Table tennis clubs, coaches and keen players at home want to train alone against something closer to a real rally than one machine firing from one spot. They need a tabletop ball launcher with two heads that fire in turn, each with its own speed, spin and direction. We are a specialist maker selling through dealers, so buyers must be able to set it up unaided and carry it to the hall, and dealers must be able to replace worn parts.

It stands indoors at the table's end and runs from our present mains adapter (12 V, 36 W, 5.5 x 2.1 mm plug). It obeys our present 433 MHz remote control. Dealers should sell it at about 500 euros.

We assemble and test in house, with a small toolroom. Regular suppliers cover sheet metal, castings, plastics, machining, rubber, springs, electronics and printed prototypes.

| Need | Target or limit |
|---|---|
| Yearly volume | 4,000 |
| Balls | 40.0 to 40.6 mm, 2.7 g |
| Stock of balls | 120 |
| Rate, both heads together | 20 to 70 a minute |
| Top ball speed | at least 15 m/s |
| Spin | top, back, side and mixtures |
| Aim up and down | at least 25° each way |
| Powered side-to-side coverage, 2.3 m ahead | at least 1.2 m for each head, none past the table's edge (762 mm from its middle) |
| Height of the ball's exit, level aim | 200 to 280 mm |
| Room in use, any setting | 700 wide, 400 deep, 400 mm high |
| Taken apart by hand | no piece over 350 mm long |
| Mass without adapter and balls | 4 kg |
| Hand loads | 40 N down on a muzzle; 2 N m twisting a head |
| Works cost | 130 euros |

The designer's answer:

**What the numbers ask for**

Seventy balls a minute is 35 from each head, or one every 1.7 s. A 15 m/s ball carries only 0.3 J, so speed depends on grip, not motor power. The adapter gives 3 A for everything. The 40 N hand on a muzzle is the largest structural load.

**Where the balls wait**

| Choice | Taken | Rejected, and why |
|---|---|---|
| Ball supply | low central hopper, balls pushed up two columns | Hopper above the heads: the feeder and hopper stand 211 mm above their duct, so over the lowest allowed exit of 200 they reach 411, past the 400 limit |
| Sharing | one shaft serves both heads | Two feeders: a second gearmotor, and timing to control |
| Throwing | two wheels a head | Three: six motors at 0.6 A take 3.6 A while running up |
| Sweep | crank turning one way | Reversing drive with end switches: more wires than a four-core cable has |

The columns stand 199 mm either side of the feeder, beside a hopper 280 across. The exit is at 243.

**One shaft, two queues**

A disc with a single notch turns above two holes in the deck. It drops a ball into one hole, then the other, so the heads alternate without a gate. Under the deck a spiral cam on the same shaft pushes each ball from radius 42 to 98, a 56 mm stroke. A spring pawl stops the queue rolling back.

From the pushed ball to the wheel axes the path is 23 + 122 + 33 + 91 + 93 = 362 mm. Nine ball pitches are 360, so each stroke puts the ninth ball ahead into the wheels, whose grip starts 9.5 mm before their axes. A wire spring holds the next ball back.

The cam advances about 12 mm per radian, so 5 N on the queue needs 0.06 N m. The heap on the disc adds about 3.2 N x 0.4 x 0.05 m = 0.06 N m. The worm gearmotor gives 0.32 N m at 50 rpm. Its current limit, 0.4 N m, makes the controller back off a pinched ball. The shaft runs in a sintered bush in the deck, and slots in the feed tray point at the shaft, so uneven shrinkage doesn't push the gearbox off centre.

**Throwing and spinning**

Wheels of 52 mm on axes 90 apart leave a 38 mm gap. Soft rubber squeezes the ball by an estimated 16 to 24 N. Contact lasts 19 mm for a 40.0 ball. With a mean grip of 13 N on each side and friction near 1, the work is 2 x 13 x 0.019 = 0.49 J, or 19 m/s. The rim runs at π x 0.052 x 250 = 41 m/s, so the ball slips and grip sets the top speed.

The tread stores about 8 J and a shot takes roughly 1 J from each wheel. The motor gives 0.003 x 1,571 = 4.7 W, enough to recover in 1.7 s.

Unequal wheel speeds give topspin or backspin once the slower rim runs below the ball's speed; while both slip, both pull alike. Rolling the head about its bore, 90° each way with a detent every 45°, turns that into sidespin.

**Aiming the heads**

*Sweep.* A 9 mm crank 32 behind the sweep axis swings the head 16.3° each way. Standing 2 mm outboard, it biases the swing to 12.7° out and 19.9° in. At 2.3 m this reaches 718 and 633 mm from the table's middle. A head of about 0.4 kg at 85 mm, accelerating at up to 16 rad/s², needs 0.05 N m. A preloaded wire fork passes 0.07 N m, then gives way to a hand. Through the short crank the gearmotor, rated at 0.045 N m, sees far less in play and an estimated 0.09 N m when a hand holds the head; it stalls at 0.17.

*Tilt.* The head hangs in a yoke and clicks through seven settings from -30° to +30°. Its weight turns it with 0.4 x 9.81 x 0.06 = 0.24 N m; the click holds more, see below. A knurled knob locks it.

**Pieces at 4,000 a year**

This volume pays for moulds, and the cost aim rewards sharing them: one shell tool makes all four head halves and one cover tool all four motor covers. Hollow plastic also keeps the mass down. The curved column can't release a straight core, so it is two halves cemented together.

| Pieces | Material | Process and what it asks |
|---|---|---|
| Tub, housing, tray, columns, elbows, sweep covers, guides, shells, motor covers, spin rings | ABS | moulded; draft, cored bosses |
| Hopper, disc, yoke, tilt tube | PC | moulded; tough, and balls stay visible |
| Cam, crank | acetal | moulded; low friction |
| Wheel hub | PA6-GF30 | moulded; stiff at speed |
| Tyre | natural rubber | cured round the hub |
| Grommet | EPDM | rubber moulded |
| Feed shaft; wheel bush | stainless 303; brass | turned, then milled |
| Pawls; motor bracket | stainless spring steel 301; galvanised steel | stamped and bent |
| Sweep and retaining springs | spring steel | wire formed |
| Boards | FR4 | etched and populated |

Bought: brushed 385 wheel motors, N20 sweep gearmotors, the feed gearmotor, ball plungers, thumb screws, inserts, the supply switch, sockets and feet.

**Power and cables**

In play four wheel motors take 1.2 A, and sweep, feed and electronics about 0.4 A. The controller holds run-up to 2.9 A. One four-core cable with a USB-A plug serves each column: a common supply and three switched returns. A phone lead fits that socket too and would get 12 V, so plug and socket must become a four-pole pair that takes no USB lead, carries 1.3 A and bears unplugging for every trip. It is still to be chosen; the base's side openings and the board's holes change with it. A small board in the column top splits it, and the wheel leads leave through a slit grommet with slack for the head's movement.

**Building, carrying, repairing**

Wheels and motors go into the shells, the shells close round the tilt tube, and the tube hangs in the yoke. The yoke is set in the elbow's lower lug, the sweep drive follows, and the cover closes the upper pivot. The base is built upward from the tub: supply switch, board, tray with feeder, housing, disc.

For carriage the hopper twists off, and each column comes away after two thumb screws and its plug. Whether buyers set it up unaided is to be tried with some of them. To change a wheel, the dealer opens the head and removes one M2.5 screw.

**Check against the brief**

| Target | Verdict |
|---|---|
| 4,000 a year | moulding suits it, with 16,000 shells a year from one tool; our assembly hours per machine aren't shown and are to be worked out |
| Ball sizes | to be tested; ducts are at least 41.5 mm clear, but nine 40.6 balls stand 5 mm further on than 40.0 ones |
| 120 balls | to be tested; 5.6 L level at 60 % packing is about 100, the rest heap above the rim |
| 20 to 70 a minute | to be tested; perhaps one stroke in seven is empty with a full hopper, so 40 rpm would leave 69; the 50 rpm gearmotor gives 100 x 6/7 = 86, and its filling is to be tested |
| 15 m/s | to be tested; 17 to 21 estimated |
| Spin | all kinds met by two wheel speeds and ±90° roll; how much spin goes with which ball speed is to be tested |
| Tilt 25° | met, 30° |
| Coverage | met along the line of aim, 1,350 mm a head, outermost 718 of 762; the 44 left allow only 1° of skew, so a way to square the machine to the table is to be worked out; how far sidespin curves a ball past that is to be tested |
| Exit height | met, 243 |
| Room | met: about 635 wide with both heads pushed outward, about 340 deep, 355 high |
| Taken apart | met: a column with its head is 310 long with the head level, 347 at its worst setting |
| 4 kg | to be weighed; 3.6 estimated |
| 12 V, 36 W; remote | supply held to 2.9 A of the adapter's 3 by the controller, whose accuracy is to be tested; remote to be tested, a 433 MHz receiver is fitted |
| 40 N on a muzzle | missed on paper, see below |
| 2 N m twist | met at the tube's roll stop: 80 N x 1.45 mm on a section modulus of 6 mm³ is 19 MPa; the stop pin's seat in the shells is to be tested |
| Price and 130 euros | not costed, which must be done before release; shared tools, brushed motors and no position sensors serve them |

The 40 N hand puts 40 x 0.102 = 4.1 N m on the tilt joint. One tooth at 12.75 mm radius would carry 320 N on 3.5 mm², or 92 MPa, above polycarbonate's yield of about 60. Knob friction takes an unknown share. So the yoke's cheek has three teeth, and the tube a further groove at each end so that all three mesh at ±30° too. The outermost flanks are cut back to let the mould's core out along the bore, so two teeth bear each way, the outer one on about 2.7 mm²: 320 / (3.5 + 2.7) = 52 MPa if the pressure is even; the knob's hold is to be tested.

Setting the tilt lifts the teeth 1 mm, which takes an estimated 100 to 400 N on the stiff cheek. On their 50° flanks that is 100 x 1.19 x 0.01275 = 1.5 N m at the least and 6.1 at the most, or 15 to 60 N at the muzzle before friction. This may be too much for a buyer's hand: a softer cheek that still carries the teeth is to be worked out, and its click tested.

A free-standing machine tips over its front feet first. Its 35 N of weight, about 35 mm ahead of the feed shaft, holds 35 x (85 - 35) / (189 - 85) = 17 N on a muzzle, so a hand can throw it over. For 40 N, with the heads straight, the front feet must stand at least (40 x 189 + 35 x 35) / 75 = 117 forward and 40 x 199 / 75 = 106 outward. The tub's front is at 97, so they need legs; these, and the reach for heads swung outward, are to be worked out.

Other trade-offs: the user stops the sweep by eye. A head left between roll detents and tilted far up can touch the hopper's lip; the sweep spring then gives, but the sweep falls short, so more clearance there is to be worked out. The wire spring before the wheels holds little more than the balls' own push at full downward tilt, which is to be tested. With only the remote or the plug to stop them, a hand clearing a jam could meet running wheels, so a rocker switch in the rear wall cuts the 12 V supply. The wheels have no brake and run on after it, so the spin ring at each muzzle is printed in white: WAIT UNTIL WHEELS STOP. A finger can still reach them through the muzzle, so their run-down time and a brake are to be worked out.

Open points, not yet in the model that follows:

- Holding up its release: front feet, column plugs, softer tilt click, squaring to the table, clearance at the hopper's lip, wheel brake, costing with assembly hours.

design.py (build123d, millimetres) builds the pieces and their assembly, and ends with product, the parts list, where each made piece names the folder of its shop programs. Its other words: bodies: what moves as one, the first standing still; joins: how the copies of a body hold; joints: a tree, each at 0 in the pose drawn; stops: copies that meet at the end of a range; loops: pins that close a linkage; followers: pushed along until they touch; cables: drawn only; order: each copy with the way it comes from, and how far; show: about six seconds of the product at work; limbs: a latch, tab or flap that bends as part of its piece; carries: the load of its use; yearly: how many are made in a year; spec: the ratings, loads, sizes and flows of such a product; drives: what moves each axis; tools: tool points with their payload. Part 1 of 3:

FILE: design.py
"""Dual-head table tennis ball launcher: hopper, feeder, two columns, two heads that sweep, tilt and roll."""
import functools
import math

from build123d import *


# ---- general ----
BALL_D, BALL_GRAMS = 40, 2.7  # ITTF 40+ ball
DUCT = 43  # clear width of the ball ducts
DRAFT = 0.6
SHUT_OFF = 4  # lean of the edges and faces along which the halves of a mould shut on each other
FILLET, RIB_FILLET = 1, 0.6  # in the inside corners of mouldings, and at the roots of their ribs
PLAY = 0.2  # between mouldings
SLOT_PLAY = 0.8  # along a locating slot, for the scatter of the shrinkage
BIG_PILOT, BIG_CLEAR = 2.3, 3.3  # for 2.9 tapping screws
SMALL_PILOT, SMALL_CLEAR, SMALL_SINK = 1.75, 2.5, 4.6  # for 2.2 tapping screws
SPIGOT_D, SPIGOT_H = 4, 1.2  # on screw bosses that locate two mouldings
INSERT_HOLE = 5  # the maker's hole for M4 heat-set inserts; their knurl, which stands over this and melts in, isn't drawn

# ---- base tub and feeder housing (heights from the table) ----
BASE_W, BASE_D, BASE_R, BASE_WALL, BASE_DRAFT = 258, 194, 18, 3.5, 1.5
FOOT_D, FOOT_H, FOOT_X, FOOT_Y = 12, 2, 92, 85
SEAM_Z, LID_Z, WING_Z, DECK_Z = 57, 67, 105, 113
SEAM_LIP, TUB_FILLET, HOUSING_FILLET = 2, 1.4, 0.7  # the wings' narrow pockets take no larger fillet
BAY_X, BAY_HALF = 115, 37  # the recess in each side that takes a column
TONGUE_X, TONGUE_T = 88, 4
DRUM_R, WING_X, WING_HALF, WING_BLEND = 86, 118, 47, 60
PLAQUE_HALF, PLAQUE_Y = 36, -92
DROP_X, DROP_D = 42, 45  # one hole in the deck for each head
KERB_R, KERB_H, KERB_GAP = 58.5, 8, 24  # keeps the carried ball on the circle of the holes
CHUTE_Z, CEILING_Z = 85.5, 94.5  # the ceiling keeps a ball from climbing over the pawl
THUMB_X, THUMB_Y = 102, 30
VENT_X, VENT_Y, PINHOLE_X, PINHOLE_Y, SIDE_HOLE_X, SIDE_HOLE_Y = 91, 70, 61, 81, 121.5, 43
CASE_X, CASE_Y, CASE_POST_Z = 111, 79, 53  # screws that close the base
TRAY_X, TRAY_Y = 88, 32  # tray screws
JACK_X, KEY_X, USB_Y = 42, -84, 62
BOARD_Z, BOARD_T = 40, 1.6
BOARD_HALF, BOARD_Y0, BOARD_Y1, BOARD_NOTCH_X, BOARD_NOTCH_Y = 124, 50, 92, 101, 70
BOARD_SCREWS = [(-96, 56), (0, 56), (96, 56), (-68, 84), (58, 84)]
SOCKET_X, JACK_Y = 126, 95.5  # the mouths lie in pockets of the wall: a USB-A plug goes in its full 9, a 9.5 barrel 8.2
FEED_PLUG_X, FEED_PLUG_Y = -70, 54
SWITCH_X, SWITCH_Y, SWITCH_Z = 20, 94.6, 27  # seat of the supply switch, under the board; it leaves 2 of the wall for the switch to snap behind
AERIAL_X, AERIAL_Y = -50, 87
USB_PIN_X, JACK_PIN_Y = SOCKET_X - 12.4, JACK_Y - 13.75  # pin 1 of each
JACK_Z, USB_Z = BOARD_Z + BOARD_T + 6.5, BOARD_Z + BOARD_T + 7.2

# ---- feeder ----
DUCT_Z = 74.5
FLOOR_Z, TRAY_T, TRAY_R, TRAY_BACK = DUCT_Z - DUCT / 2, 3, 72, 44  # the board lifts out behind the tray
TRAY_Z = FLOOR_Z - TRAY_T
FEED_SCREWS = [(x, y) for x in (-9, 9) for y in (-25, 8)]  # 46 x 32 worm gearbox
CAM_LOW, CAM_STEPS, CAM_Z0, CAM_Z1, CAM_WALL, CAM_FILLET = 20, (15, 15, 18, 20), 72, 83.5, 2.8, 1.1
CAM_HIGH = 78  # the stroke ends with the ninth ball 6 to 14 into the nip and the eighth 4 to 12 short of the retaining spring: one shot a stroke
SHAFT_Z0, SHAFT_Z1, SHAFT_DISC_Z, SET_SCREW_Z = 54, 145, 133, 60
SOCKET_D, CAM_SEAT_D, JOURNAL_D, JOURNAL_PLAY = 14, 10, 8, 0.08
CAM_FLAT, DISC_FLAT = 4, 2.6  # from the axis
SOCKET_DEPTH, TAP_DEPTH = 10, 7.5  # the socket's floor sets the shaft's height
CLIP_Z, BUSH_CLIP_Z, CLIP_GROOVE_D, CLIP_T = CAM_Z1 + 0.2, DECK_Z + 3, 7, 0.9  # DIN 6799 7, over the cam and over the bush
DISC_R, DISC_Z0, DISC_Z1, DISC_WALL, NOTCH_R, DOME_H = 67, 136, 146, 2.5, 23, 9  # it pushes a ball on the deck just above its middle
NOTCH_HOOK, NOTCH_LEAD, HORN_R = 14, 55, 14  # a hook behind the notch, a horn that falls away ahead of it
TROUGH_R, TROUGH_DEPTH = 26, 6  # gathers the lowest balls on the circle of the holes
DISC_FILLET = 1.2
NOTCH_ANGLE, CAM_ANGLE = 180, 225  # the lobe lies under a hole while the notch passes it, so only one ball drops
LEAF_X, LEAF_Z, LEAF_W, LEAF_T, LEAF_R = 38, 44, 8, 0.2, 1.5  # non-return leaf
LEAF_TAIL, LEAF_ROOT, LEAF_RISE, LEAF_TIP, LEAF_UP, LEAF_DOWN = 5, 14, 37.5, 4.5, 34, 56  # flats and slopes

# ---- hopper ----
HOPPER_WALL, NECK_R, RIM_R, RIM_Z = 3.2, 73.5, 140, 286
HOPPER_BENDS = [(82.5, 171, 15), (120, 190, 28), (132.5, RIM_Z - 3, 2.5)]  # corners of the outer line: r, z, rounding
LUG_ANGLES, LUG_SPAN, TWIST, LUG_R = (30, 150, 210, 330), 10, 14, 67.5
CATCH_ANGLES, CATCH_T, CATCH_NIB, CATCH_FLANK = LUG_ANGLES[::2], 2.4, 0.9, 40  # two sprung fingers in the deck click behind the hooks: 9 N at the rim to open
HOOK_Z = DECK_Z - BASE_WALL - PLAY
THROAT_R = NECK_R - HOPPER_WALL + 0.15  # inside the neck, at the deck
HOOK_R = THROAT_R - (DECK_Z - HOOK_Z) * math.tan(math.radians(SHUT_OFF))  # inside a hook's stem, at its foot

# ---- columns ----
COLUMN_X, COLUMN_HALF, WALL = 199, 23.5, 2
BOX_WALL, BOX_RIBS, BOX_TOP, BOX_FILLET = 3, (150, 186), 122, 0.8  # under the duct
SHOE_Z0, SHOE_Z1, SHOE_Z2, SHOE_HALF, SHOE_OUT = 8, 25, 49, 28, 2
BEND_R = 77.5  # of the ball's path
BEND_X, BEND_Z = COLUMN_X - BEND_R, DUCT_Z + BEND_R
JOINT_Z, EAR_T, EAR_D, BOSS_H = 170, 4, 7, 7
LOW_EAR_X, LOW_EAR_Y, LOW_EAR_L, LOW_EAR_RIB = 28, 27.5, 12, 3.6  # a 5 mm driver comes straight down past the upper flange
LIP_IN, LIP_T, LIP_H = 1.05, 0.95, 1.5  # tongue round the seam of the halves
COLUMN_PEGS = [(204, 32), (132, 28), (208, 76)]  # the first is the datum
LAND_Z = 138  # over this the groove is open to the duct

# ---- column tops (y from the column's middle) ----
BORE_Z, TOP_Z, FRONT_Y = 243, 310, -55
TURN_R = 58  # of the ball's path
HIGH_EARS = [(x, y) for x in (-26.2, 26.2) for y in (-42, 22)]
SLOPE_Z, SLOPE_Y = 290, 16
SWEEP_Y, PIVOT_D, LUG_T, LOW_LUG_T, WEB_HALF, GUSSET_Y = -60, 5, 4.5, 6, 20, -41
CRANK_Y, CRANK_R, CRANK_PIN_D = -28, 9, 4.9  # 16.3 degrees each way
CRANK_X = 2  # each crank stands outboard, so its head swings 12.7 degrees out and 19.9 in: at 2.3 m, 720 and 630 from the table's middle
CRANK_ANGLE = math.degrees(math.asin(CRANK_X / CRANK_R))  # at which the head points straight
TILLER_HALF, TILLER_T, TILLER_NOSE, TILLER_SLOT, TILLER_FIN = 7, 2, 19.5, 11, 2
FORK_Y, FORK_TIP, FORK_WIRE, FORK_COIL, FORK_TURNS, FORK_PITCH, FORK_BEND, FORK_FREE = 12.3, 43.5, 1, 6.1, 7.5, 1.05, 2, 45  # sweep spring, from the sweep axis
SHELF_T, RAIL_X, RAIL_R = 2, 10, 77.3
BRACKET_T, BRACKET_HALF, BRACKET_Y, BRACKET_Z, BRACKET_SCREW_Y, BRACKET_END_Y = 1.2, 14.5, 1, 281, 10.5, 16
BRACKET_WING, BRACKET_WING_Y = 20.8, -22  # the wings steady it in the cover
BRACKET_FRONT_Y, BRACKET_NOTCH, BRACKET_NOTCH_Y = -51, 6, 6
N20_SCREW, N20_SCREW_HOLE, N20_BOSS_HOLE = 4.5, 1.8, 4.1  # N20 gearmotor: boss 4, two M1.6 at 9
JUNCTION_X, JUNCTION_Y, JUNCTION_Z, JUNCTION_W, JUNCTION_D = 17.7, 12, 262, 41.6, 15
JUNCTION_PLUG_X, JUNCTION_PLUG_Y, JUNCTION_SWEEP_Y, JUNCTION_NOTCH, JUNCTION_NOTCH_Y = 10.6, 9, 16, 6.5, 14.5
GROMMET_HALF, GROMMET_H, GROMMET_SLIT, LEAD_X = 7.2, 7, 1.2, 4.4
HARNESS_D, LEAD_D, LEAD_GRIP = 3.5, 2.5, 0.2  # grommet and motor covers pinch the cables
GROMMET_Z = BORE_Z - SHELF_T - GROMMET_H / 2

# ---- yoke (from the sweep axis) and tilt tube (from the tilt axis) ----
YOKE_H, YOKE_T, CHEEK_X, PIVOT_BOSS, KNOB_BOSS, YOKE_BACK, TILT_Y = 27, 3, 27, 1.5, 2, -5, -23
PLATE_Y, MITRE_X = -15, 24.6  # the mitred back meets the column top at 23.5 degrees of sweep
COLLAR_TIP_X = 10  # the halves of the yoke's collar end blunt here
TILT, TILT_STEP = 30, 10  # seven settings
SECTOR_R0, SECTOR_R1, TOOTH_H, TOOTH_FLANK = 11, 14.5, 1, 50  # toothed sector on the tube, and the teeth of the cheek that lie in it
BRIDGE_W, BRIDGE_Y, BRIDGE_Z = 3, 2, 21.9  # two tongues carry the balls across the tilt joint; their tips, from the tilt axis
TUBE_R, TUBE_BORE, MOUTH_BORE, MOUTH_Y, TUBE_END_Y = 23.5, 42.2, 43.6, -1.5, -50
FLANGE_R, FLANGE_Y, FLANGE_T = 26, -22, 4
ROLL, ROLL_STEP, ROLL_PLAY, DETENT_D, DETENT_DEPTH = 90, 45, 0.3, 5, 1.1
STOP_PIN_D, STOP_PIN_L, STOP_PIN_R = 3, 8, 23.9
KEEPER_Y, KEEPER_WIRE, KEEPER_X, KEEPER_R, KEEPER_TIP = -43, 0.6, 19, 24.4, -11.5  # ball retaining spring

# ---- head (from the tilt axis) ----
HEAD_HALF, HEAD_WALL, WHEEL_Y, WHEEL_Z, LOBE_R = 18, 2.5, -68, 45, 30
BLOCK_Y, BLOCK_Z, BLOCK_R = -16, 46, 15
BARREL_R, COLLAR_R, COLLAR_Y, MUZZLE_R, MUZZLE_Y, MUZZLE_BORE = 28.5, 31, -34, 29.5, -106, 47
FIN_YS, FIN_X, FIN_Z, FIN_T = (-94.5, -85, -50.5, -41.5), 33, 33, 1.8
HEAD_SCREWS, HEAD_SEAT_X = [(-102, 28.5), (-28.5, 35.5)], 10
PLUNGER_D, PLUNGER_L, PLUNGER_Z, PLUNGER_COLLAR = 6, 7, 26.3, 6.5  # smooth ball plunger of the roll detent
MOTOR_X, MOTOR_D, MOTOR_L, MOTOR_SCREW, MOTOR_SHAFT_D = 12.5, 27.7, 37.8, 8, 2.3  # 385 motor
CAP_D, CAP_L, CAP_WALL, CAP_SCREW, CAP_TUBE_L, CAP_LEAD_ANGLE = 33.6, 43, 2.2, 19.5, 32, 40
TYRE_D, TYRE_W, TYRE_BORE = 52, 14, 26  # the gap between two tyres is 38; 6 deep in 40 Shore A, they squeeze a ball with 16 to 24 N
HUB_D, HUB_W, HUB_WALL, KEY_D, KEY_R, KEYS = 40, 12, 2, 3, 15.2, 12  # the rim holds the tyre's shoulders in at speed; the rubber closes round it through the key holes
BUSH_D, BUSH_L, BUSH_Z, BUSH_FLAT, BUSH_FLAT_L, BUSH_FLOOR = 6, 13, -7.5, 2.4, 5, 1.5
BUSH_BORE, BUSH_GRIP, BUSH_DRILL, BUSH_TAP = MOTOR_SHAFT_D - 0.02, 5, 2.05, 5
RING_T = 1.2

ACROSS_X = Plane.YZ  # outlines in (y, z), heights along +x
ACROSS_Y = Plane.XZ  # outlines in (x, z), heights along -y


# ---- outlines and drafted features that all mouldings are built from ----
def rect(x0, x1, y0, y1, r=0):
    with BuildSketch() as outline, Locations(((x0 + x1) / 2, (y0 + y1) / 2)):
        RectangleRounded(abs(x1 - x0), abs(y1 - y0), r) if r else Rectangle(abs(x1 - x0), abs(y1 - y0))
    return outline.face()


def disc(d, x=0, y=0):
    return Face(Wire.make_circle(d / 2, Plane((x, y, 0))))


def slot(d, place, toward):
    """A locating hole, drawn out along the line to its datum."""
    with BuildSketch() as outline, Locations(place):
        SlotCenterToCenter(SLOT_PLAY, d, math.degrees(math.atan2(toward[1] - place[1], toward[0] - place[0])))
    return outline.face()


def poly(*corners):
    """A closed outline; a third number rounds that corner."""
    face = Face(Wire.make_polygon([(c[0], c[1], 0) for c in corners]))
    for x, y, r in (c for c in corners if len(c) > 2):
        face = face.fillet_2d(r, [face.vertices().sort_by_distance((x, y, 0))[0]])
    return face


def polar(r, angle):
    return r * math.cos(math.radians(angle)), r * math.sin(math.radians(angle))


def lean(height, draft=DRAFT):
    return height * math.tan(math.radians(draft))


def prism(outline, start, end, draft=DRAFT, plane=Plane.XY, edge=0):
    """The outline at height start, drawn to end. It narrows by the draft; edge rounds its far rim."""
    way = 1 if end > start else -1
    solid = Solid.extrude(outline.faces()[0].moved(Pos(0, 0, start)), (0, 0, end - start))
    if draft:
        walls = [f for f in solid.faces() if abs(f.normal_at().Z) < 0.5]
        solid = solid.draft(walls, Plane((0, 0, start), z_dir=(0, 0, way)), draft)
    if edge:
        solid = solid.fillet(edge, solid.faces().sort_by(Axis.Z)[-(way > 0)].edges())
    return solid.transform_shape(plane.reverse_transform)


def rod(d, z0, z1, x=0, y=0):
    return prism(disc(d, x, y), z0, z1, 0)


def block(x0, x1, y0, y1, z0, z1, r=0):
    return prism(rect(x0, x1, y0, y1, r), z0, z1, 0)


def pilot(d, mouth, end, x=0, y=0, plane=Plane.XY):
    """A cored hole for a tapping screw."""
    return prism(disc(d, x, y), mouth, end, 0.55, plane)


def turned(profile, arc=360, start=0):
    """A profile in (r, z), turned about z."""
    return Solid.revolve(ACROSS_Y * profile, arc, Axis.Z).rotate(Axis.Z, start)


def creases(shape, hollow=True):
    """The sharp edges of a shape: its inside corners, or its outside ones."""
    normals, sharp = {}, ShapeList()
    for face in shape.faces():
        for edge in face.edges():
            normal = face.normal_at(edge @ 0.5)
            turn = normals.setdefault(edge, normal).cross(normal).dot(edge % 0.5)  # sine of the angle to the edge's other face
            if (turn if hollow else -turn) > 0.3:
                sharp.append(edge)
    return sharp


def cored(room, radius, where):
    """The room that a core leaves, with its sharp edges rounded where the moulding has inside corners."""
    return room.solid().fillet(radius, [edge for edge in creases(room.solid(), hollow=False) if where(edge.center())])


def corners(x, y):
    return [(a * x, b * y) for a in (-1, 1) for b in (-1, 1)]


def flatted(d, flat):
    """A D-shaped outline with its flat toward +y."""
    return (disc(d) - rect(-d, d, flat, d)).faces()[0]


# ---- base ----
def bay(side, inset, start, end):
    return prism(rect(side * (BAY_X - inset), side * BASE_W, -BAY_HALF - inset, BAY_HALF + inset, FILLET + inset), start, end, -DRAFT)


def base_outline(inset):
    return rect(inset - BASE_W / 2, BASE_W / 2 - inset, inset - BASE_D / 2, BASE_D / 2 - inset, BASE_R - inset)


@functools.cache
def tub_body(inset, top=SEAM_Z):
    with BuildPart() as body:
        add(prism(base_outline(inset), top, FOOT_H + inset, BASE_DRAFT, edge=max(4 - inset, 1.5)))
        add([bay(side, inset, top, 0) for side in (-1, 1)], mode=Mode.SUBTRACT)
    return body.part


def hollow_post(top):
    """A screw post that is cored from the underside of the tub."""
    with BuildPart() as post:
        add(prism(disc(11), FOOT_H + 1, top - 8, 1))
        add(prism(disc(6.5), top - 8, top))
    return post.part


def ports():
    """Two USB-A ports in the sides; the 5.5 x 2.1 jack, the pairing key and the supply switch, on its flat seat, in the rear wall."""
    usb = rect(USB_Y - 3, USB_Y + 3, USB_Z - 6.5, USB_Z + 6.5, 0.6)
    rear = (disc(7, JACK_X, JACK_Z), rect(KEY_X - 3.5, KEY_X + 3.5, BOARD_Z + 1.5, BOARD_Z + 10.5, 0.5),
            rect(SWITCH_X - 9.6, SWITCH_X + 9.6, SWITCH_Z - 6.5, SWITCH_Z + 6.5, 0.5))
    seat = rect(SWITCH_X - 10.8, SWITCH_X + 10.8, SWITCH_Z - 7.8, SWITCH_Z + 7.8, 0.5)
    return [*[prism(usb, side * (BASE_W / 2 - 5), side * (BASE_W / 2 + 25), -DRAFT, ACROSS_X) for side in (-1, 1)],
            *[prism(port, 5 - BASE_D / 2, -BASE_D / 2 - 25, -DRAFT, ACROSS_Y) for port in rear],
            prism(seat, -SWITCH_Y, -BASE_D / 2 - 25, -DRAFT, ACROSS_Y)]


def port_pockets():
    """They bring the jack and the USB sockets up to the face; open at the top, so the board drops in."""
    outlines = [rect(JACK_X - 5, JACK_X + 5, BOARD_Y1, JACK_Y), *[rect(side * BOARD_HALF, side * (SOCKET_X + 0.1), USB_Y - 7.5, USB_Y + 4) for side in (-1, 1)]]
    return [prism(outline, BOARD_Z + 1, LID_Z, -DRAFT) for outline in outlines]


def duct_windows(start, end):
    """The tray's ends pass through these, behind the columns. They widen from start toward the seam."""
    half = DUCT / 2 + TRAY_T + PLAY
    return [prism(rect(side * (BAY_X - 8), side * (BAY_X + 0.1), -half, half), start, end, -SHUT_OFF) for side in (-1, 1)]


TUB_POSTS = ((corners(TRAY_X, TRAY_Y), TRAY_Z + SPIGOT_H), (BOARD_SCREWS, BOARD_Z))  # places and top; the first four enter the tray and locate it


def make_base_tub():
    with BuildPart() as tub:
        add(tub_body(0))
        add(tub_body(BASE_WALL / 2 + 0.1, SEAM_Z + SEAM_LIP))  # lip that locates the housing
        add(cored(tub_body(BASE_WALL, SEAM_Z + SEAM_LIP), TUB_FILLET, lambda at: at.Z < SEAM_Z), mode=Mode.SUBTRACT)
        for places, top in TUB_POSTS:
            with Locations(places):
                add(hollow_post(top))
                add([prism(disc(7), FOOT_H, top - 10.5, 1), pilot(BIG_PILOT, top, top - 11)], mode=Mode.SUBTRACT)
        with Locations(corners(CASE_X, CASE_Y)):  # screw wells
            add(prism(disc(12.5), FOOT_H + 1, CASE_POST_Z + 1.5, 1))
            add([prism(disc(8.2), FOOT_H, CASE_POST_Z - 2.5, 1), prism(disc(BIG_CLEAR), CASE_POST_Z - 3, SEAM_Z, 0)], mode=Mode.SUBTRACT)
            add(prism(disc(6.8), CASE_POST_Z, SEAM_Z, -5), mode=Mode.SUBTRACT)  # locates the housing's boss
        floor = FOOT_H + BASE_WALL
        for x in (-78, -25, 25, 78):  # floor ribs
            add(prism(rect(x - 1.1, x + 1.1, 3 - BASE_D / 2, BASE_D / 2 - 3), floor - 0.5, floor + 11))
        for y, reach in ((-45, BASE_W / 2 - 3), (0, BAY_X - 2), (45, BASE_W / 2 - 3)):
            add(prism(rect(-reach, reach, y - 1.1, y + 1.1), floor - 0.5, floor + 10))
        add(duct_windows(TRAY_Z - PLAY, LID_Z) + ports() + port_pockets(), mode=Mode.SUBTRACT)
    return tub.part


def wing_outline(inset):
    """The two outlets, which blend into the drum."""
    half, blend, reach = WING_HALF - inset, WING_BLEND + inset, DRUM_R - 1.5 + WING_BLEND
    centre = Vector(math.sqrt(reach ** 2 - (WING_HALF + WING_BLEND) ** 2), WING_HALF + WING_BLEND)
    meet = centre * (1 - blend / reach)
    end = WING_X - inset
    with BuildSketch() as outline:
        with BuildLine():
            for way in (-1, 1):
                Polyline((way * centre.X, -half), (way * end, -half), (way * end, half), (way * centre.X, half))
                Line((-meet.X, way * meet.Y), (meet.X, way * meet.Y))
            for a, b in corners(1, 1):
                RadiusArc((a * centre.X, b * half), (a * meet.X, b * meet.Y), a * b * blend)
        make_face()
    return outline.face()


@functools.cache
def housing_body(inset):
    start = LID_Z - 6
    with BuildPart() as body:
        add(prism(base_outline(inset), SEAM_Z, LID_Z - inset, BASE_DRAFT, edge=5 - inset))
        add(prism(disc(2 * (DRUM_R - inset)), start, DECK_Z - inset, BASE_DRAFT, edge=7 - inset))
        add(prism(wing_outline(inset), start, WING_Z - inset, 1, edge=0 if inset else 1.5))
        add(prism(rect(inset - PLAQUE_HALF, PLAQUE_HALF - inset, PLAQUE_Y + inset, -50, max(4 - inset, 2.5)), start, DECK_Z - inset, 1, edge=1.5))
        for side in (-1, 1):
            add(bay(side, inset, SEAM_Z, DECK_Z), mode=Mode.SUBTRACT)
            add(prism(rect(side * (TONGUE_X - inset), side * BASE_W, -BAY_HALF - 0.6 - inset, BAY_HALF + 0.6 + inset), WING_Z - TONGUE_T - inset, DECK_Z + 1, -DRAFT), mode=Mode.SUBTRACT)
    return body.part


def drop_hole():
    r = DROP_D / 2
    return turned(poly((0, CHUTE_Z), (r - 0.3, CHUTE_Z), (r, DECK_Z - 1.5), (r + 2, DECK_Z + 0.5), (0, DECK_Z + 0.5))).moved(Pos(DROP_X, 0))


def chute_notch():
    """The ball leaves the chute through it."""
    return prism(rect(DROP_X + 5, DROP_X + DROP_D, -19, 19), CHUTE_Z, CEILING_Z, 5)


def make_feeder_housing():
    under_deck, under_tongue = DECK_Z - BASE_WALL, WING_Z - TONGUE_T - BASE_WALL
    with BuildPart() as housing:
        add(housing_body(0))
        fillet([e for e in creases(housing.part) if abs(e.center().Z - LID_Z) < 0.1 or abs(e.center().X) < DRUM_R + 1], FILLET)  # where lid, drum, wings and plaque meet
        add(cored(housing_body(BASE_WALL), HOUSING_FILLET, lambda at: at.Z > SEAM_Z + 1), mode=Mode.SUBTRACT)
        add(prism(base_outline(BASE_WALL / 2 - 0.1), SEAM_Z, SEAM_Z + SEAM_LIP + PLAY, 0)
            - [bay(side, BASE_WALL / 2 - 0.1, SEAM_Z, LID_Z) for side in (-1, 1)], mode=Mode.SUBTRACT)  # rebate for the tub's lip
        with PolarLocations(0, 2):  # one chute, duct ceiling and outlet for each head
            add(prism(disc(DROP_D + 5, DROP_X), under_deck + 1, CHUTE_Z))
            add(prism(rect(DROP_X + DROP_D / 2, BAY_X - 2, -1, 1), CEILING_Z, WING_Z - TONGUE_T - 1, -DRAFT))
            add(prism(rect(DROP_X + DROP_D / 2, TONGUE_X - 2, -1, 1), CEILING_Z, WING_Z - 1, -DRAFT))
            add(prism(rect(DROP_X + DROP_D / 2, DRUM_R - 3.5, -1, 1), CEILING_Z, under_deck + 1, -DRAFT))
            add(drop_hole(), mode=Mode.SUBTRACT)
            add(turned(poly((KERB_R - 0.2, DECK_Z - 1), (KERB_R + 2.2, DECK_Z - 1), (KERB_R + 2, DECK_Z + KERB_H, 0.8), (KERB_R, DECK_Z + KERB_H, 0.8)), 180 - 2 * KERB_GAP, KERB_GAP)
                & prism(rect(-NECK_R, NECK_R, polar(KERB_R + 3, KERB_GAP)[1], NECK_R), DECK_Z - 1, DECK_Z + KERB_H + 1, 2))
            add(chute_notch(), mode=Mode.SUBTRACT)
            seat = WING_Z - TONGUE_T
            add(prism(poly((BAY_X - 1.5, seat), (BAY_X, seat), (BAY_X, seat - 1.5)), -BAY_HALF, BAY_HALF, 0, ACROSS_Y), mode=Mode.SUBTRACT)  # clears the root of the column's tongue
        add(duct_windows(CEILING_Z, SEAM_Z), mode=Mode.SUBTRACT)
        add(prism(disc(17), under_deck + 1, DECK_Z - 8))  # seat of the shaft's bush
        fillet([e for e in creases(housing.part) if e.length > 50 and e.center().Z > under_deck - 1], FILLET)  # roots of chutes, kerbs and seat
        add(prism(disc(11.92), DECK_Z, DECK_Z - 8, 0), mode=Mode.SUBTRACT)
        with Locations(corners(THUMB_X, THUMB_Y)):
            add(prism(disc(9.5), under_tongue + 1, under_tongue - 5.5))
            add(prism(disc(INSERT_HOLE), WING_Z, under_tongue - 6, 0), mode=Mode.SUBTRACT)
        with Locations(corners(CASE_X, CASE_Y)):
            add(prism(disc(6.7), CASE_POST_Z, LID_Z - 1, -DRAFT))
            add(pilot(BIG_PILOT, CASE_POST_Z, LID_Z - 2.5), mode=Mode.SUBTRACT)
        with Locations(corners(VENT_X, VENT_Y)):
            add(prism(rect(-5, 5, -4, 4, 0.5), LID_Z - 4, LID_Z + 0.5, -DRAFT), mode=Mode.SUBTRACT)
        with Locations(corners(PINHOLE_X, PINHOLE_Y)):
            add(prism(disc(4), LID_Z - 4, LID_Z + 0.5, -DRAFT), mode=Mode.SUBTRACT)
        with Locations(corners(SIDE_HOLE_X, SIDE_HOLE_Y)):
            add(prism(disc(3.5), LID_Z - 4.5, LID_Z + 0.5, -DRAFT), mode=Mode.SUBTRACT)
        edge = NECK_R - HOPPER_WALL - 0.3
        relief = edge - CATCH_T - 1.2
        for angle in LUG_ANGLES:  # bayonet slots; the stirred balls drag the hopper against their shut ends
            first, z0, z1 = angle - LUG_SPAN / 2, under_deck - 0.5, DECK_Z + 1
            add(turned(rect(edge, NECK_R + PLAY, z0, z1), TWIST + 0.2, angle + LUG_SPAN / 2 - TWIST), mode=Mode.SUBTRACT)
            add(turned(rect(relief, NECK_R + PLAY, z0, z1), LUG_SPAN + 1, first - TWIST - 0.5), mode=Mode.SUBTRACT)
            if angle in CATCH_ANGLES:
                add(turned(rect(relief, edge - CATCH_T, z0, z1), TWIST + 1.5, angle + LUG_SPAN / 2 - TWIST), mode=Mode.SUBTRACT)
                half = lean(CATCH_NIB + 0.3, 90 - CATCH_FLANK)
                add(prism(poly((edge - 0.3, -half), (edge + CATCH_NIB + 0.1, 0, 0.4), (edge - 0.3, half)), under_deck, DECK_Z, 0).rotate(Axis.Z, first - 0.75))
    return housing.part


MAIN_BOARD_OUTLINE = [(side * x, y) for side in (1, -1) for x, y in
                      [(BOARD_HALF, BOARD_Y0), (BOARD_HALF, BOARD_NOTCH_Y), (BOARD_NOTCH_X + 2, BOARD_NOTCH_Y), (BOARD_NOTCH_X, BOARD_NOTCH_Y + 2), (BOARD_NOTCH_X, BOARD_Y1)][::side]]


def make_main_board():
    with BuildPart() as board:
        with BuildSketch():
            add(poly(*MAIN_BOARD_OUTLINE))
            with Locations(BOARD_SCREWS):
                Circle(1.6, mode=Mode.SUBTRACT)
            with Locations([(side * (USB_PIN_X - 2.77), USB_Y) for side in (-1, 1)]), GridLocations(7, 5.44, 2, 2):
                Circle(0.75, mode=Mode.SUBTRACT)  # lugs of the USB sockets
            for x, y, turn in ((0, 0, 0), (0, 6, 0), (-4.7, 3, 90)):
                with Locations((JACK_X + x, JACK_PIN_Y + y)):
                    SlotOverall(3, 1, turn, mode=Mode.SUBTRACT)  # tags of the jack
            with Locations((AERIAL_X, AERIAL_Y)):
                Circle(0.5, mode=Mode.SUBTRACT)  # leg of the aerial
        extrude(amount=BOARD_T)
    return board.part


# ---- feeder ----
def make_feed_tray():
    half, end = DUCT / 2 + TRAY_T, BAY_X - PLAY
    with BuildPart() as tray:
        with BuildSketch(Plane.XY.offset(TRAY_Z)):
            Circle(TRAY_R)
            add(rect(-end, end, TRAY_BACK, end), mode=Mode.SUBTRACT)
            Rectangle(2 * end, 2 * half)
            with GridLocations(2 * TRAY_X, 0, 2, 1):
                RectangleRounded(14, 2 * TRAY_Y + 12, 4)
        extrude(amount=TRAY_T)
        add(turned(poly((TRAY_R - 2.6, FLOOR_Z), (TRAY_R, FLOOR_Z), (TRAY_R - 0.2, CAM_Z0 - 2), (TRAY_R - 2.4, CAM_Z0 - 2)))
            - [prism(rect(-end, end, 1 - half, half - 1), FLOOR_Z, CAM_Z0, 0), prism(rect(-end, end, TRAY_BACK, end), FLOOR_Z, CAM_Z0, -1)])  # wall of the well
        for side in (-1, 1):  # duct walls: up to the ball's middle where the cam passes over them, with a gap for the set screw's key
            y0, y1 = side * DUCT / 2, side * half
            add(prism(rect(-end, end, y0, y1), FLOOR_Z, CAM_Z0 - 0.8) - prism(rect(-12, 12, -DUCT, DUCT), FLOOR_Z, CAM_Z0, -DRAFT))
            add([prism(rect(way * CAM_HIGH, way * end, y0, y1), FLOOR_Z, DUCT_Z + 12) for way in (-1, 1)])
        fillet([e for e in creases(tray.part) if e.length > 15], TRAY_T / 2)
        with PolarLocations(0, 2):  # boss and window of each non-return leaf
            add(prism(disc(LEAF_W + 0.6, LEAF_X), LEAF_Z, TRAY_Z, -DRAFT))
            add([prism(rect(LEAF_X - LEAF_TAIL, LEAF_X + 6, side * (LEAF_W / 2 + 0.06), side * (LEAF_W / 2 + 1.6)), LEAF_Z - 1.2, TRAY_Z, -0.5) for side in (-1, 1)])  # these ribs keep it in line
            add(pilot(BIG_PILOT, LEAF_Z, FLOOR_Z - 1.6, LEAF_X), mode=Mode.SUBTRACT)
            add(prism(rect(LEAF_X + 18.2, LEAF_X + 50, -LEAF_W / 2 - 1.2, LEAF_W / 2 + 1.2, 1), TRAY_Z, FLOOR_Z, 0), mode=Mode.SUBTRACT)
        with BuildSketch(Plane.XY.offset(TRAY_Z)):
            Circle(5.05)  # centres the gearbox's bush
            with Locations(FEED_SCREWS + corners(TRAY_X, TRAY_Y)):
                Circle(1.7)
        extrude(amount=TRAY_T, mode=Mode.SUBTRACT)
        for place in corners(TRAY_X, TRAY_Y):  # seats on the tub's posts: they point at the shaft, so the gearbox stays under the deck's bush however the two mouldings shrink
            add(prism(slot(6.55, place, (0, 0)), TRAY_Z, TRAY_Z + SPIGOT_H, 3), mode=Mode.SUBTRACT)
    return tray.part


def make_non_return_leaf():
    """Origin under its screw. A pawl: each ball presses it down into the floor; it rises behind the ball, against the window's edge, and props the queue."""
    root = Vector(LEAF_TAIL, -LEAF_T / 2)
    knee = root + Vector(-LEAF_ROOT, 0)
    hump = knee + Vector(polar(LEAF_RISE, 180 - LEAF_UP))
    tip = hump + Vector(polar(LEAF_TIP, 180 + LEAF_DOWN))
    with BuildPart() as leaf:
        with BuildSketch(ACROSS_Y):
            with BuildLine():
                FilletPolyline(root, knee, hump, tip, radius=LEAF_R + LEAF_T / 2)
            trace(line_width=LEAF_T)
        extrude(amount=LEAF_W / 2, both=True)
        Cylinder(BIG_CLEAR / 2, 2, mode=Mode.SUBTRACT)
    return leaf.part


def drilled(d, mouth, depth):
    """A hole that ends in a 140 degree point."""
    end = mouth + depth
    return turned(poly((0, mouth), (d / 2, mouth), (d / 2, end), (0, end + math.copysign(lean(d / 2, 20), depth))))


def make_feed_shaft():
    journal = (JOURNAL_D - JOURNAL_PLAY) / 2
    with BuildPart() as shaft:
        add(turned(poly((0, SHAFT_Z0), (SOCKET_D / 2 - 0.5, SHAFT_Z0), (SOCKET_D / 2, SHAFT_Z0 + 0.5), (SOCKET_D / 2, CAM_Z0),
                        (CAM_SEAT_D / 2, CAM_Z0), (CAM_SEAT_D / 2, CLIP_Z - 0.5), (CAM_SEAT_D / 2 - 0.5, CLIP_Z),
                        (CLIP_GROOVE_D / 2, CLIP_Z), (CLIP_GROOVE_D / 2, CLIP_Z + CLIP_T + 0.1), (journal, CLIP_Z + CLIP_T + 0.1),
                        (journal, SHAFT_Z1 - 0.5), (journal - 0.5, SHAFT_Z1), (0, SHAFT_Z1))))
        add(turned(rect(CLIP_GROOVE_D / 2, JOURNAL_D, BUSH_CLIP_Z, BUSH_CLIP_Z + CLIP_T + 0.1)), mode=Mode.SUBTRACT)
        add([rod(6, SHAFT_Z0, SHAFT_Z0 + SOCKET_DEPTH), drilled(5.8, SHAFT_Z0, SOCKET_DEPTH + 1)], mode=Mode.SUBTRACT)  # socket for the gearbox's 6 mm D shaft
        add([rod(3, SHAFT_Z1, SHAFT_Z1 - TAP_DEPTH), drilled(2.5, SHAFT_Z1, -TAP_DEPTH - 2)], mode=Mode.SUBTRACT)  # M3
        add(prism(disc(4, 0, SET_SCREW_Z), 0, -SOCKET_D, 0, ACROSS_Y), mode=Mode.SUBTRACT)  # M4 set screw
        for flat, z0, z1 in ((CAM_FLAT, CAM_Z0, CLIP_Z), (DISC_FLAT, SHAFT_DISC_Z, SHAFT_Z1)):  # drive flats
            add(prism(rect(-SOCKET_D, SOCKET_D, flat, SOCKET_D), z0, z1, 0), mode=Mode.SUBTRACT)
    return shaft.part


def cam_outline(inset):
    """A spiral of four quarter arcs, each one step larger than the last; it presses at about 10 degrees, so no ball wedges.
    A ball waits on the lobe, drops behind it, and is pushed outward in the next three quarters of a turn."""
    back = -CAM_STEPS[0] / 2
    centre, r = Vector(back, back), 0
    with BuildSketch() as outline:
        for k, step in enumerate(CAM_STEPS):
            centre, r = centre + Vector(polar(step, 90 - 90 * k)), r + step
            add(Pos(centre) * Rot(0, 0, 180 - 90 * k) * (disc(2 * (r - inset)) & rect(0, CAM_HIGH, 0, CAM_HIGH)).faces()[0])
        add(rect(-CAM_HIGH, back + inset, -2 * CAM_HIGH, back), mode=Mode.SUBTRACT)
        Circle(CAM_LOW - inset)
        fillet(outline.vertices().sort_by(Axis.Y)[0], 4 - inset)
    return outline.face().rotate(Axis.Z, CAM_ANGLE)


def make_feed_cam():
    under = CAM_Z1 - CAM_WALL
    with BuildPart() as cam:
        add(prism(cam_outline(0), CAM_Z0, CAM_Z1))
        add(prism(cam_outline(CAM_WALL), CAM_Z0, under), mode=Mode.SUBTRACT)
        add(prism(disc(SOCKET_D + 1), CAM_Z0, under + 1, -DRAFT))
        fillet(creases(cam.part).group_by(Axis.Z)[-1], CAM_FILLET)
        for angle in (-65, -30, 5, 50, 100):  # ribs
            add(prism(rect(6, CAM_HIGH, -0.7, 0.7), CAM_Z0 + 3, under + 1, -DRAFT).rotate(Axis.Z, CAM_ANGLE + angle) & prism(cam_outline(1), CAM_Z0, CAM_Z1))
        fillet([e for e in creases(cam.part) if e.length > 10], RIB_FILLET)
        add(prism(flatted(CAM_SEAT_D + 0.1, CAM_FLAT + 0.05), CAM_Z0, CAM_Z1, -0.5), mode=Mode.SUBTRACT)
    return cam.part


def disc_outline(inset):
    seat, r = Vector(DROP_X + 1, 0), NOTCH_R + inset
    horn = seat + Vector(polar(r, 90 + NOTCH_LEAD))
    far = horn + Vector(polar(DISC_R, NOTCH_LEAD))
    with BuildSketch() as outline:
        Circle(DISC_R - inset)
        add([disc(2 * r, seat.X), poly((seat.X, -NOTCH_HOOK - inset), (2 * DISC_R, -NOTCH_HOOK - inset), (far.X, far.Y), (horn.X, horn.Y))], mode=Mode.SUBTRACT)
        fillet(outline.vertices().sort_by_distance(far)[0], HORN_R - inset)
    return outline.face().rotate(Axis.Z, NOTCH_ANGLE)


def disc_body(inset):
    with BuildPart() as body:
        add(prism(disc_outline(inset), DISC_Z0, DISC_Z1 - inset, 1))
        add(turned(disc(2 * (TROUGH_R + inset), DROP_X, DISC_Z1 - TROUGH_DEPTH + TROUGH_R), 360, NOTCH_ANGLE), mode=Mode.SUBTRACT)
        add(turned(poly((0, DISC_Z1 - 3), (17.5 - 1.2 * inset, DISC_Z1 - 3), (9 - 0.5 * inset, DISC_Z1 + DOME_H - inset, 4 - inset), (0, DISC_Z1 + DOME_H - inset))))  # dome
    return body.part


def make_metering_disc():
    seat, foot, low = SHAFT_Z1 + DISC_WALL, SHAFT_DISC_Z + 0.5, DISC_Z1 - TROUGH_DEPTH - 1
    with BuildPart() as ribs:
        for r in (30, 48):
            add(turned(poly((r - 0.55, DISC_Z0), (r + 0.55, DISC_Z0), (r + 0.7, DISC_Z1), (r - 0.7, DISC_Z1))))
        with PolarLocations(0, 8, 22.5):
            add(prism(rect(16, DISC_R, -0.55, 0.55), DISC_Z0, DISC_Z1, -1))
        add(disc_body(1), mode=Mode.INTERSECT)
    with BuildPart() as plate:
        add(disc_body(0))
        fillet(creases(plate.part).filter_by(GeomType.CIRCLE), DISC_FILLET)  # foot of the dome
        add(prism(poly((19, low), (DISC_R - 2, low), (DISC_R - 3, DISC_Z1 + 7, 3), (40, DISC_Z1 + 7, 10), (19, DISC_Z1 - 1)), -1, 1, 0, ACROSS_Y)
            & prism(rect(0, DISC_R, -1, 1), low, DISC_Z1 + 8))  # fin that stirs the heap
        add(cored(disc_body(DISC_WALL), DISC_FILLET, lambda at: at.Z > DISC_Z0 + 1), mode=Mode.SUBTRACT)
        add(ribs.part)
        add(turned(poly((0, foot), (6.3, foot), (6.6, DISC_Z1 + 7), (0, DISC_Z1 + 7))))  # hub
        add(prism(flatted(JOURNAL_D + 0.02, DISC_FLAT + 0.05), SHAFT_Z1, foot, -0.5), mode=Mode.SUBTRACT)
        add([prism(disc(3.4), SHAFT_Z1, seat, 0), prism(disc(6.6), seat, DISC_Z1 + 10, -1)], mode=Mode.SUBTRACT)
    return plate.part


def hopper_line():
    """The outer line from the neck to the lip, and the inner line back."""
    outer = [(NECK_R, DECK_Z), *HOPPER_BENDS, (RIM_R, RIM_Z - HOPPER_WALL)]
    inner = [(RIM_R - 0.1, RIM_Z)]
    for before, (r, z, rounding), after in reversed(list(zip(outer, outer[1:], outer[2:]))):
        a, b = (Vector(r, z) - Vector(before[:2])).normalized(), (Vector(after[:2]) - Vector(r, z)).normalized()
        normal = Vector(-a.Y - b.Y, a.X + b.X) / (1 + a.dot(b))
        inner.append((r + HOPPER_WALL * normal.X, z + HOPPER_WALL * normal.Y, rounding - math.copysign(HOPPER_WALL, a.cross(b).Z)))
    return outer, inner + [(THROAT_R, DECK_Z)]


def make_hopper():
    outer, inner = hopper_line()
    hook, low = HOOK_Z, HOOK_Z - 2.5
    with BuildPart() as hopper:
        add(turned(poly(*outer, *inner)))
        for angle in LUG_ANGLES:  # bayonet hooks
            add(turned(poly((NECK_R, DECK_Z), (NECK_R - 0.1, low), (LUG_R, low), (LUG_R, hook), (HOOK_R, hook), (THROAT_R, DECK_Z)), LUG_SPAN, angle - LUG_SPAN / 2))
    return hopper.part


# ---- columns: two halves that meet at y = 0 ----
def column_section(z, out, half, inset):
    x0, x1 = BAY_X + PLAY + inset, COLUMN_X + COLUMN_HALF + out - inset
    return poly((x0, 0), (x0, inset - half), (x1 - lean(half), inset - half, 5 - inset), (x1, 0)).moved(Pos(0, 0, z))


def bend_outline(r):
    """All that lies inside the column's bend, at radius r."""
    return poly((BAY_X - 20, JOINT_Z + 20), (BAY_X - 20, BEND_Z - r), (BEND_X + r, BEND_Z - r, r), (BEND_X + r, JOINT_Z + 20))


@functools.cache
def column_body(inset):
    rows = [(SHOE_Z0 - 1, SHOE_OUT, SHOE_HALF), (SHOE_Z1, SHOE_OUT, SHOE_HALF), (SHOE_Z2, 0, COLUMN_HALF), (JOINT_Z + inset, 0, COLUMN_HALF)]
    with BuildPart() as body:
        loft([column_section(*row, inset) for row in rows], ruled=True)
        add(prism(rect(BAY_X + PLAY + inset * 1.4, 2 * COLUMN_X, SHOE_Z0 + inset, 2 * JOINT_Z), 0, BAY_HALF, plane=ACROSS_Y), mode=Mode.INTERSECT)
        add(prism(bend_outline(BEND_R - COLUMN_HALF + inset), 0, BAY_HALF, -DRAFT, ACROSS_Y), mode=Mode.SUBTRACT)
        rim = [e for e in body.edges() if abs(e.center().Y + COLUMN_HALF - inset) < 0.01 and e.center().Z > DUCT_Z + 10
               and math.dist((max(e.center().X, BEND_X), min(e.center().Z, BEND_Z)), (BEND_X, BEND_Z)) < BEND_R - 20]
        fillet(rim, 6 - inset)
    return body.part


def low_ears(neck=EAR_D - 0.2):
    """The four ears of the joint between column and elbow, which run out from its corners."""
    with BuildSketch() as ear:
        Circle(EAR_D / 2)
        add(rect(-LOW_EAR_L, 0, -neck / 2, neck / 2))
    return [Pos(a * LOW_EAR_X, b * LOW_EAR_Y) * Rot(0, 0, math.degrees(math.atan2(b, a))) * ear.face() for a, b in corners(1, 1)]


def under_flange(reach):
    """All that lies over the drafted underside of the column's flange, on the peg half's side."""
    return prism(rect(COLUMN_X - reach, COLUMN_X + reach, JOINT_Z - EAR_T - lean(LOW_EAR_Y), 2 * JOINT_Z), 0, BAY_HALF, plane=ACROSS_Y)


def seam_band(outer, inner):
    """A band round the seam, between two depths under the column's skin."""
    def outline(inset):
        x, r, top = COLUMN_X + COLUMN_HALF - inset, BEND_R - COLUMN_HALF + inset, JOINT_Z + 20
        return poly((0, SHOE_Z0 + inset), (x + SHOE_OUT, SHOE_Z0 + inset), (x + SHOE_OUT, SHOE_Z1), (x, SHOE_Z2), (x, top), (BEND_X + r, top), (BEND_X + r, BEND_Z - r, r), (0, BEND_Z - r))
    return ((outline(outer) - outline(inner)) & rect(WING_X + 4, 2 * COLUMN_X, 0, JOINT_Z - EAR_T - 2)).faces()


def column_duct():
    with BuildPart() as duct:
        add(prism(bend_outline(BEND_R + DUCT / 2), 0, DUCT / 2, plane=ACROSS_Y))
        add(prism(bend_outline(BEND_R - DUCT / 2), 0, DUCT / 2, -DRAFT, ACROSS_Y), mode=Mode.SUBTRACT)
        fillet([e for e in duct.edges() if e.center().Y < 0.1 - DUCT / 2 and BAY_X - 19 < e.center().X and e.center().Z < JOINT_Z + 19], 4)
    return duct.part

@functools.cache
def column_half():
    with BuildPart() as box_room:  # the closed box under the duct
        add(column_body(BOX_WALL))
        add(prism(bend_outline(BEND_R + DUCT / 2 + 1.5), 0, BAY_HALF, -DRAFT, ACROSS_Y), mode=Mode.SUBTRACT)
        add(prism(rect(0, 2 * COLUMN_X, BOX_TOP, 2 * JOINT_Z), 0, BAY_HALF, -DRAFT, ACROSS_Y), mode=Mode.SUBTRACT)
        add([prism(rect(x - 0.7, x + 0.7, 0, JOINT_Z), 0, BAY_HALF, -DRAFT, ACROSS_Y) for x in BOX_RIBS], mode=Mode.SUBTRACT)  # ribs
        add(prism(rect(BOX_RIBS[0], 2 * COLUMN_X, SHOE_Z2 + 3, SHOE_Z2 + 4.4), 0, BAY_HALF, -DRAFT, ACROSS_Y), mode=Mode.SUBTRACT)
    cells = [cored(cell, BOX_FILLET, lambda at: at.Y < -1) for cell in box_room.solids()]
    x0, edge = BAY_X + PLAY, BAY_HALF - PLAY
    with BuildPart() as flange:
        with Locations((COLUMN_X, 0)):
            add([prism(outline, JOINT_Z - EAR_T - 1, JOINT_Z) for outline in (rect(-COLUMN_HALF - 1.5, COLUMN_HALF + 1.5, -COLUMN_HALF - 2, COLUMN_HALF + 2, 3), *low_ears())])
        add(under_flange(BAY_HALF), mode=Mode.INTERSECT)
    with BuildPart() as half:
        add([column_body(0), flange.part])
        add(prism(rect(x0, WING_X, SHOE_Z0, WING_Z + 1), 0, edge, plane=ACROSS_Y) & prism(rect(0, COLUMN_X, -edge, 0), 0, WING_Z, 0))  # end plate; the walls of the base's recess take the head's overhang from it
        add(prism(poly((TONGUE_X + PLAY, 0), (TONGUE_X + PLAY + lean(edge), -edge), (x0 + 1.5, -edge), (x0 + 1.5, 0)), WING_Z - TONGUE_T, WING_Z, 0))  # tongue under the thumb screws
        fillet(creases(half.part).filter_by_position(Axis.X, BAY_X, WING_X + 1), FILLET)  # roots of the tongue and the end plate
        add([*cells, column_duct()], mode=Mode.SUBTRACT)
        add(prism(disc(4.5, THUMB_X, -THUMB_Y), WING_Z - TONGUE_T, WING_Z, 0), mode=Mode.SUBTRACT)
        with Locations([(COLUMN_X + x, -LOW_EAR_Y) for x in (-LOW_EAR_X, LOW_EAR_X)]):
            add(prism(disc(SPIGOT_D), JOINT_Z, JOINT_Z + SPIGOT_H, 5))  # locates the elbow
            add(pilot(SMALL_PILOT, JOINT_Z + SPIGOT_H, JOINT_Z - EAR_T - 1), mode=Mode.SUBTRACT)
    return half.part


def peg_root(z):
    """Inside the wall that a peg at this height stands on."""
    return COLUMN_HALF + (SHOE_HALF - COLUMN_HALF) * min(max((SHOE_Z2 - z) / (SHOE_Z2 - SHOE_Z1), 0), 1) - BOX_WALL + 1


def make_column_peg_half():
    with BuildPart() as half:
        add(column_half())
        for x, z in COLUMN_PEGS:
            add(prism(disc(4.7, x, z), -4, peg_root(z), -0.5, ACROSS_Y))
        add([prism(band, 0, -LIP_H, 3, ACROSS_Y) for band in seam_band(LIP_IN, LIP_IN + LIP_T - 0.02)])  # tongue
    return half.part


def make_column_socket_half():
    with BuildPart() as half:
        add(column_half())
        datum = COLUMN_PEGS[0]
        for x, z in COLUMN_PEGS:  # one round socket and two slots
            add(prism(disc(8.4, x, z), 0, peg_root(z), -0.5, ACROSS_Y))
            add(prism(disc(4.8, x, z) if (x, z) == datum else slot(4.8, (x, z), datum), 0, peg_root(z) - 1.2, 0.5, ACROSS_Y), mode=Mode.SUBTRACT)
        add([prism(band, 0, LIP_H + 0.1, 2, ACROSS_Y) for band in seam_band(LIP_IN - 0.05, LIP_IN + LIP_T + 0.08)], mode=Mode.SUBTRACT)  # groove
        add(prism(rect(COLUMN_X, COLUMN_X + COLUMN_HALF - LIP_IN - LIP_T / 2, LAND_Z, BEND_Z), 0, LIP_H + 0.1, 2, ACROSS_Y), mode=Mode.SUBTRACT)  # the groove's inner land stops before it runs thin
        mirror(about=Plane.XZ, mode=Mode.REPLACE)
    return half.part


# ---- column tops: origin on the column's middle line ----
TURN_Y, TURN_Z = -TURN_R, BORE_Z - TURN_R  # centre of the elbow's bend
WAIST = DUCT / 2 - 0.2  # half the elbow's duct where its two cores meet


def flange_band(z0, z1):
    return prism(rect(-COLUMN_HALF - 1.5, COLUMN_HALF + 1.5, HIGH_EARS[0][1], COLUMN_HALF + 1.8, 3), z0, z1)


def under_elbow(r):
    """All that lies in front of and under the elbow's bend, at radius r."""
    return poly((TURN_Y - 30, JOINT_Z - 10), (TURN_Y + r, JOINT_Z - 10), (TURN_Y + r, TURN_Z + r, r), (TURN_Y - 30, TURN_Z + r))


def side_drawn(outline, half, draft=DRAFT, edge=0):
    """An outline in (y, z), drawn both ways from x = 0."""
    return prism(outline, 0, half, draft, ACROSS_X, edge) + prism(outline, 0, -half, draft, ACROSS_X, edge)


@functools.cache
def elbow_room():
    """What the upper core forms."""
    with BuildPart() as room:
        add(prism(rect(-WAIST, WAIST, FRONT_Y + WALL + 0.6, WAIST, 2.5), TURN_Z, BORE_Z, -0.5))
        add(prism(under_elbow(TURN_R - WAIST + 0.05), -DUCT, DUCT, 0, ACROSS_X), mode=Mode.SUBTRACT)
    return cored(room.part, FILLET, lambda at: TURN_Z + 1 < at.Z < BORE_Z - 1)


def mouth():
    return prism(disc(2 * WAIST, 0, BORE_Z), -FRONT_Y - 5, -FRONT_Y + 1, 0, ACROSS_Y)


def grommet_notch():
    return prism(rect(-GROMMET_HALF, GROMMET_HALF, COLUMN_HALF - 4, COLUMN_HALF + 4), GROMMET_Z - GROMMET_H / 2, BORE_Z, -DRAFT)


def make_elbow():
    lug_top = BORE_Z - YOKE_H
    with BuildPart() as elbow:
        add(side_drawn(rect(FRONT_Y, COLUMN_HALF, JOINT_Z - 9, BORE_Z + 9), COLUMN_HALF))
        fillet(elbow.edges().filter_by(lambda e: abs(e.center().X) > 20 and e.center().Y > 20), 5)
        fillet(elbow.edges().filter_by(lambda e: abs(e.center().X) > 20 and e.center().Y < FRONT_Y + 1), 2.5)
        add(side_drawn(under_elbow(TURN_R - COLUMN_HALF), DUCT, -DRAFT), mode=Mode.SUBTRACT)
        fillet(elbow.edges().filter_by(lambda e: abs(abs(e.center().X) - COLUMN_HALF) < 0.01 and JOINT_Z - 5 < e.center().Z < BORE_Z - 20 and e.center().Y < 0), 2)
        add(prism(rect(-DUCT, DUCT, -2 * DUCT, DUCT), JOINT_Z, BORE_Z, 0), mode=Mode.INTERSECT)
        band = COLUMN_HALF + 1.5
        add(side_drawn(rect(-band - 0.5, band + 0.5, JOINT_Z - 1, JOINT_Z + 3.3), band) & prism(rect(-DUCT, DUCT, -DUCT, DUCT), JOINT_Z, BORE_Z, 0))  # lower flange
        add(side_drawn(rect(HIGH_EARS[0][1], band + 0.3, BORE_Z - 4.3, BORE_Z + 1), band) & prism(rect(-DUCT, DUCT, -2 * DUCT, DUCT), JOINT_Z, BORE_Z, 0))  # upper flange
        drawn = side_drawn(rect(-2 * DUCT, DUCT, JOINT_Z - 1, JOINT_Z + BOSS_H + lean(LOW_EAR_X)), DUCT)
        add([prism(ear, JOINT_Z, JOINT_Z + BOSS_H + 1, 0) & drawn for ear in low_ears(LOW_EAR_RIB)])
        with Locations(corners(LOW_EAR_X, LOW_EAR_Y)):
            add([rod(SMALL_CLEAR, JOINT_Z, JOINT_Z + BOSS_H + 1), prism(disc(SPIGOT_D + 0.15), JOINT_Z, JOINT_Z + SPIGOT_H + PLAY, 5)], mode=Mode.SUBTRACT)
        drawn = side_drawn(rect(-2 * DUCT, DUCT, BORE_Z + 1, BORE_Z - BOSS_H - 0.3), DUCT)
        for x, y in HIGH_EARS:
            add(prism(Pos(x, y) * Rot(0, 0, 90 - math.copysign(90, x)) * poly((-6.3, -3.1, 3), (3, -3, 2.9), (3, 3, 2.9), (-6.3, 3.1, 3)), BORE_Z, BORE_Z - BOSS_H - 1, 0) & drawn)
            add(pilot(SMALL_PILOT, BORE_Z + SPIGOT_H, BORE_Z - BOSS_H - 1, x, y), mode=Mode.SUBTRACT)
        foot = lug_top - LOW_LUG_T + 0.1
        add(side_drawn(rect(FRONT_Y, FRONT_Y + 3, foot, lug_top + 4.2), WEB_HALF))  # web, gusset and lug of the yoke's lower pivot
        add(side_drawn(poly((FRONT_Y + 1, foot + 0.2), (FRONT_Y + 4, foot + 0.2), (GUSSET_Y + 1, lug_top - 1), (FRONT_Y + 8, lug_top + 3), (FRONT_Y + 1, lug_top + 4.2)), 1.5))
        add(prism(poly((1 - WEB_HALF, FRONT_Y + 1), (-3, SWEEP_Y - 5.5, 5.5), (3, SWEEP_Y - 5.5, 5.5), (WEB_HALF - 1, FRONT_Y + 1)), lug_top, foot - 1, 0)
            & side_drawn(rect(2 * FRONT_Y, 0, foot, BORE_Z), WEB_HALF))
        add(prism(disc(PIVOT_D + PLAY, 0, SWEEP_Y), foot - 1, lug_top, 0), mode=Mode.SUBTRACT)
        add([elbow_room(), mouth()], mode=Mode.SUBTRACT)
        add(prism(rect(-WAIST, WAIST, -WAIST, WAIST, 9), TURN_Z, JOINT_Z - 2, -0.5), mode=Mode.SUBTRACT)  # its round corners back the ears
        add(prism(shelf_outline(0.1), BORE_Z - SHELF_T, BORE_Z, 0), mode=Mode.SUBTRACT)  # seat of the ball guide
        add(grommet_notch(), mode=Mode.SUBTRACT)
    return elbow.part


def shelf_outline(play):
    return rect(-COLUMN_HALF + 0.5 - play, COLUMN_HALF - 0.5 + play, -2.5 - play, COLUMN_HALF - 0.5 + play, 2)


@functools.cache
def cover_body(inset):
    slope = math.degrees(math.atan2(COLUMN_HALF - SLOPE_Y, TOP_Z - SLOPE_Z))
    half, knee = COLUMN_HALF - inset, SLOPE_Z - inset * math.tan(math.radians(slope / 2))
    rows = [(BORE_Z, half), (knee, half - lean(knee - BORE_Z)), (TOP_Z - inset, SLOPE_Y - 0.7 * inset)]
    with BuildPart() as body:
        sections = []
        for z, back in rows:
            x, front = half - lean(z - BORE_Z), FRONT_Y + inset + lean(z - BORE_Z)
            sections.append(poly((-x, front, 3 - inset), (x, front, 3 - inset), (x, back, 5 - inset), (-x, back, 5 - inset)).moved(Pos(0, 0, z)))
        loft(sections, ruled=True)
        fillet(body.faces().sort_by(Axis.Z)[-1].edges(), 0.9 if inset else 1.8)
    return body.part


def make_sweep_cover():
    lug = BORE_Z + YOKE_H + 0.5
    with BuildPart() as cover:
        add([cover_body(0), flange_band(BORE_Z, BORE_Z + 2.5)])
        with Locations(HIGH_EARS):
            add(prism(disc(EAR_D - 0.6), BORE_Z, BORE_Z + EAR_T))
        for x, y, d in ((0, SWEEP_Y, 11), (-17, SWEEP_Y + 2.5, 9), (17, SWEEP_Y + 2.5, 9)):  # lug of the yoke's upper pivot
            add(prism(poly((x - d / 2, FRONT_Y + 1.5), (x - d / 2, y - d / 2, d / 2 - 0.1), (x + d / 2, y - d / 2, d / 2 - 0.1), (x + d / 2, FRONT_Y + 1.5)), lug, lug + LUG_T))
        add(prism(rect(-17, 17, SWEEP_Y + 1, FRONT_Y + 1.5), lug, lug + 2))
        add([cover_body(WALL), mouth()], mode=Mode.SUBTRACT)
        add(prism(rect(-TILLER_SLOT, TILLER_SLOT, FRONT_Y - 0.5, FRONT_Y + 5), BORE_Z, lug, 0), mode=Mode.SUBTRACT)  # the tiller passes here
        add([prism(disc(d, x, y), lug, lug + LUG_T, -DRAFT) for x, y, d in ((0, SWEEP_Y, PIVOT_D + PLAY), (-17, SWEEP_Y + 2.2, 4), (17, SWEEP_Y + 2.2, 4))], mode=Mode.SUBTRACT)
        with Locations(HIGH_EARS):
            add(prism(disc(SMALL_CLEAR), BORE_Z, BORE_Z + EAR_T, 0), mode=Mode.SUBTRACT)
    return cover.part


def round_turn(r, x0, x1):
    return prism(disc(2 * r, TURN_Y, TURN_Z), x0, x1, 0, ACROSS_X)
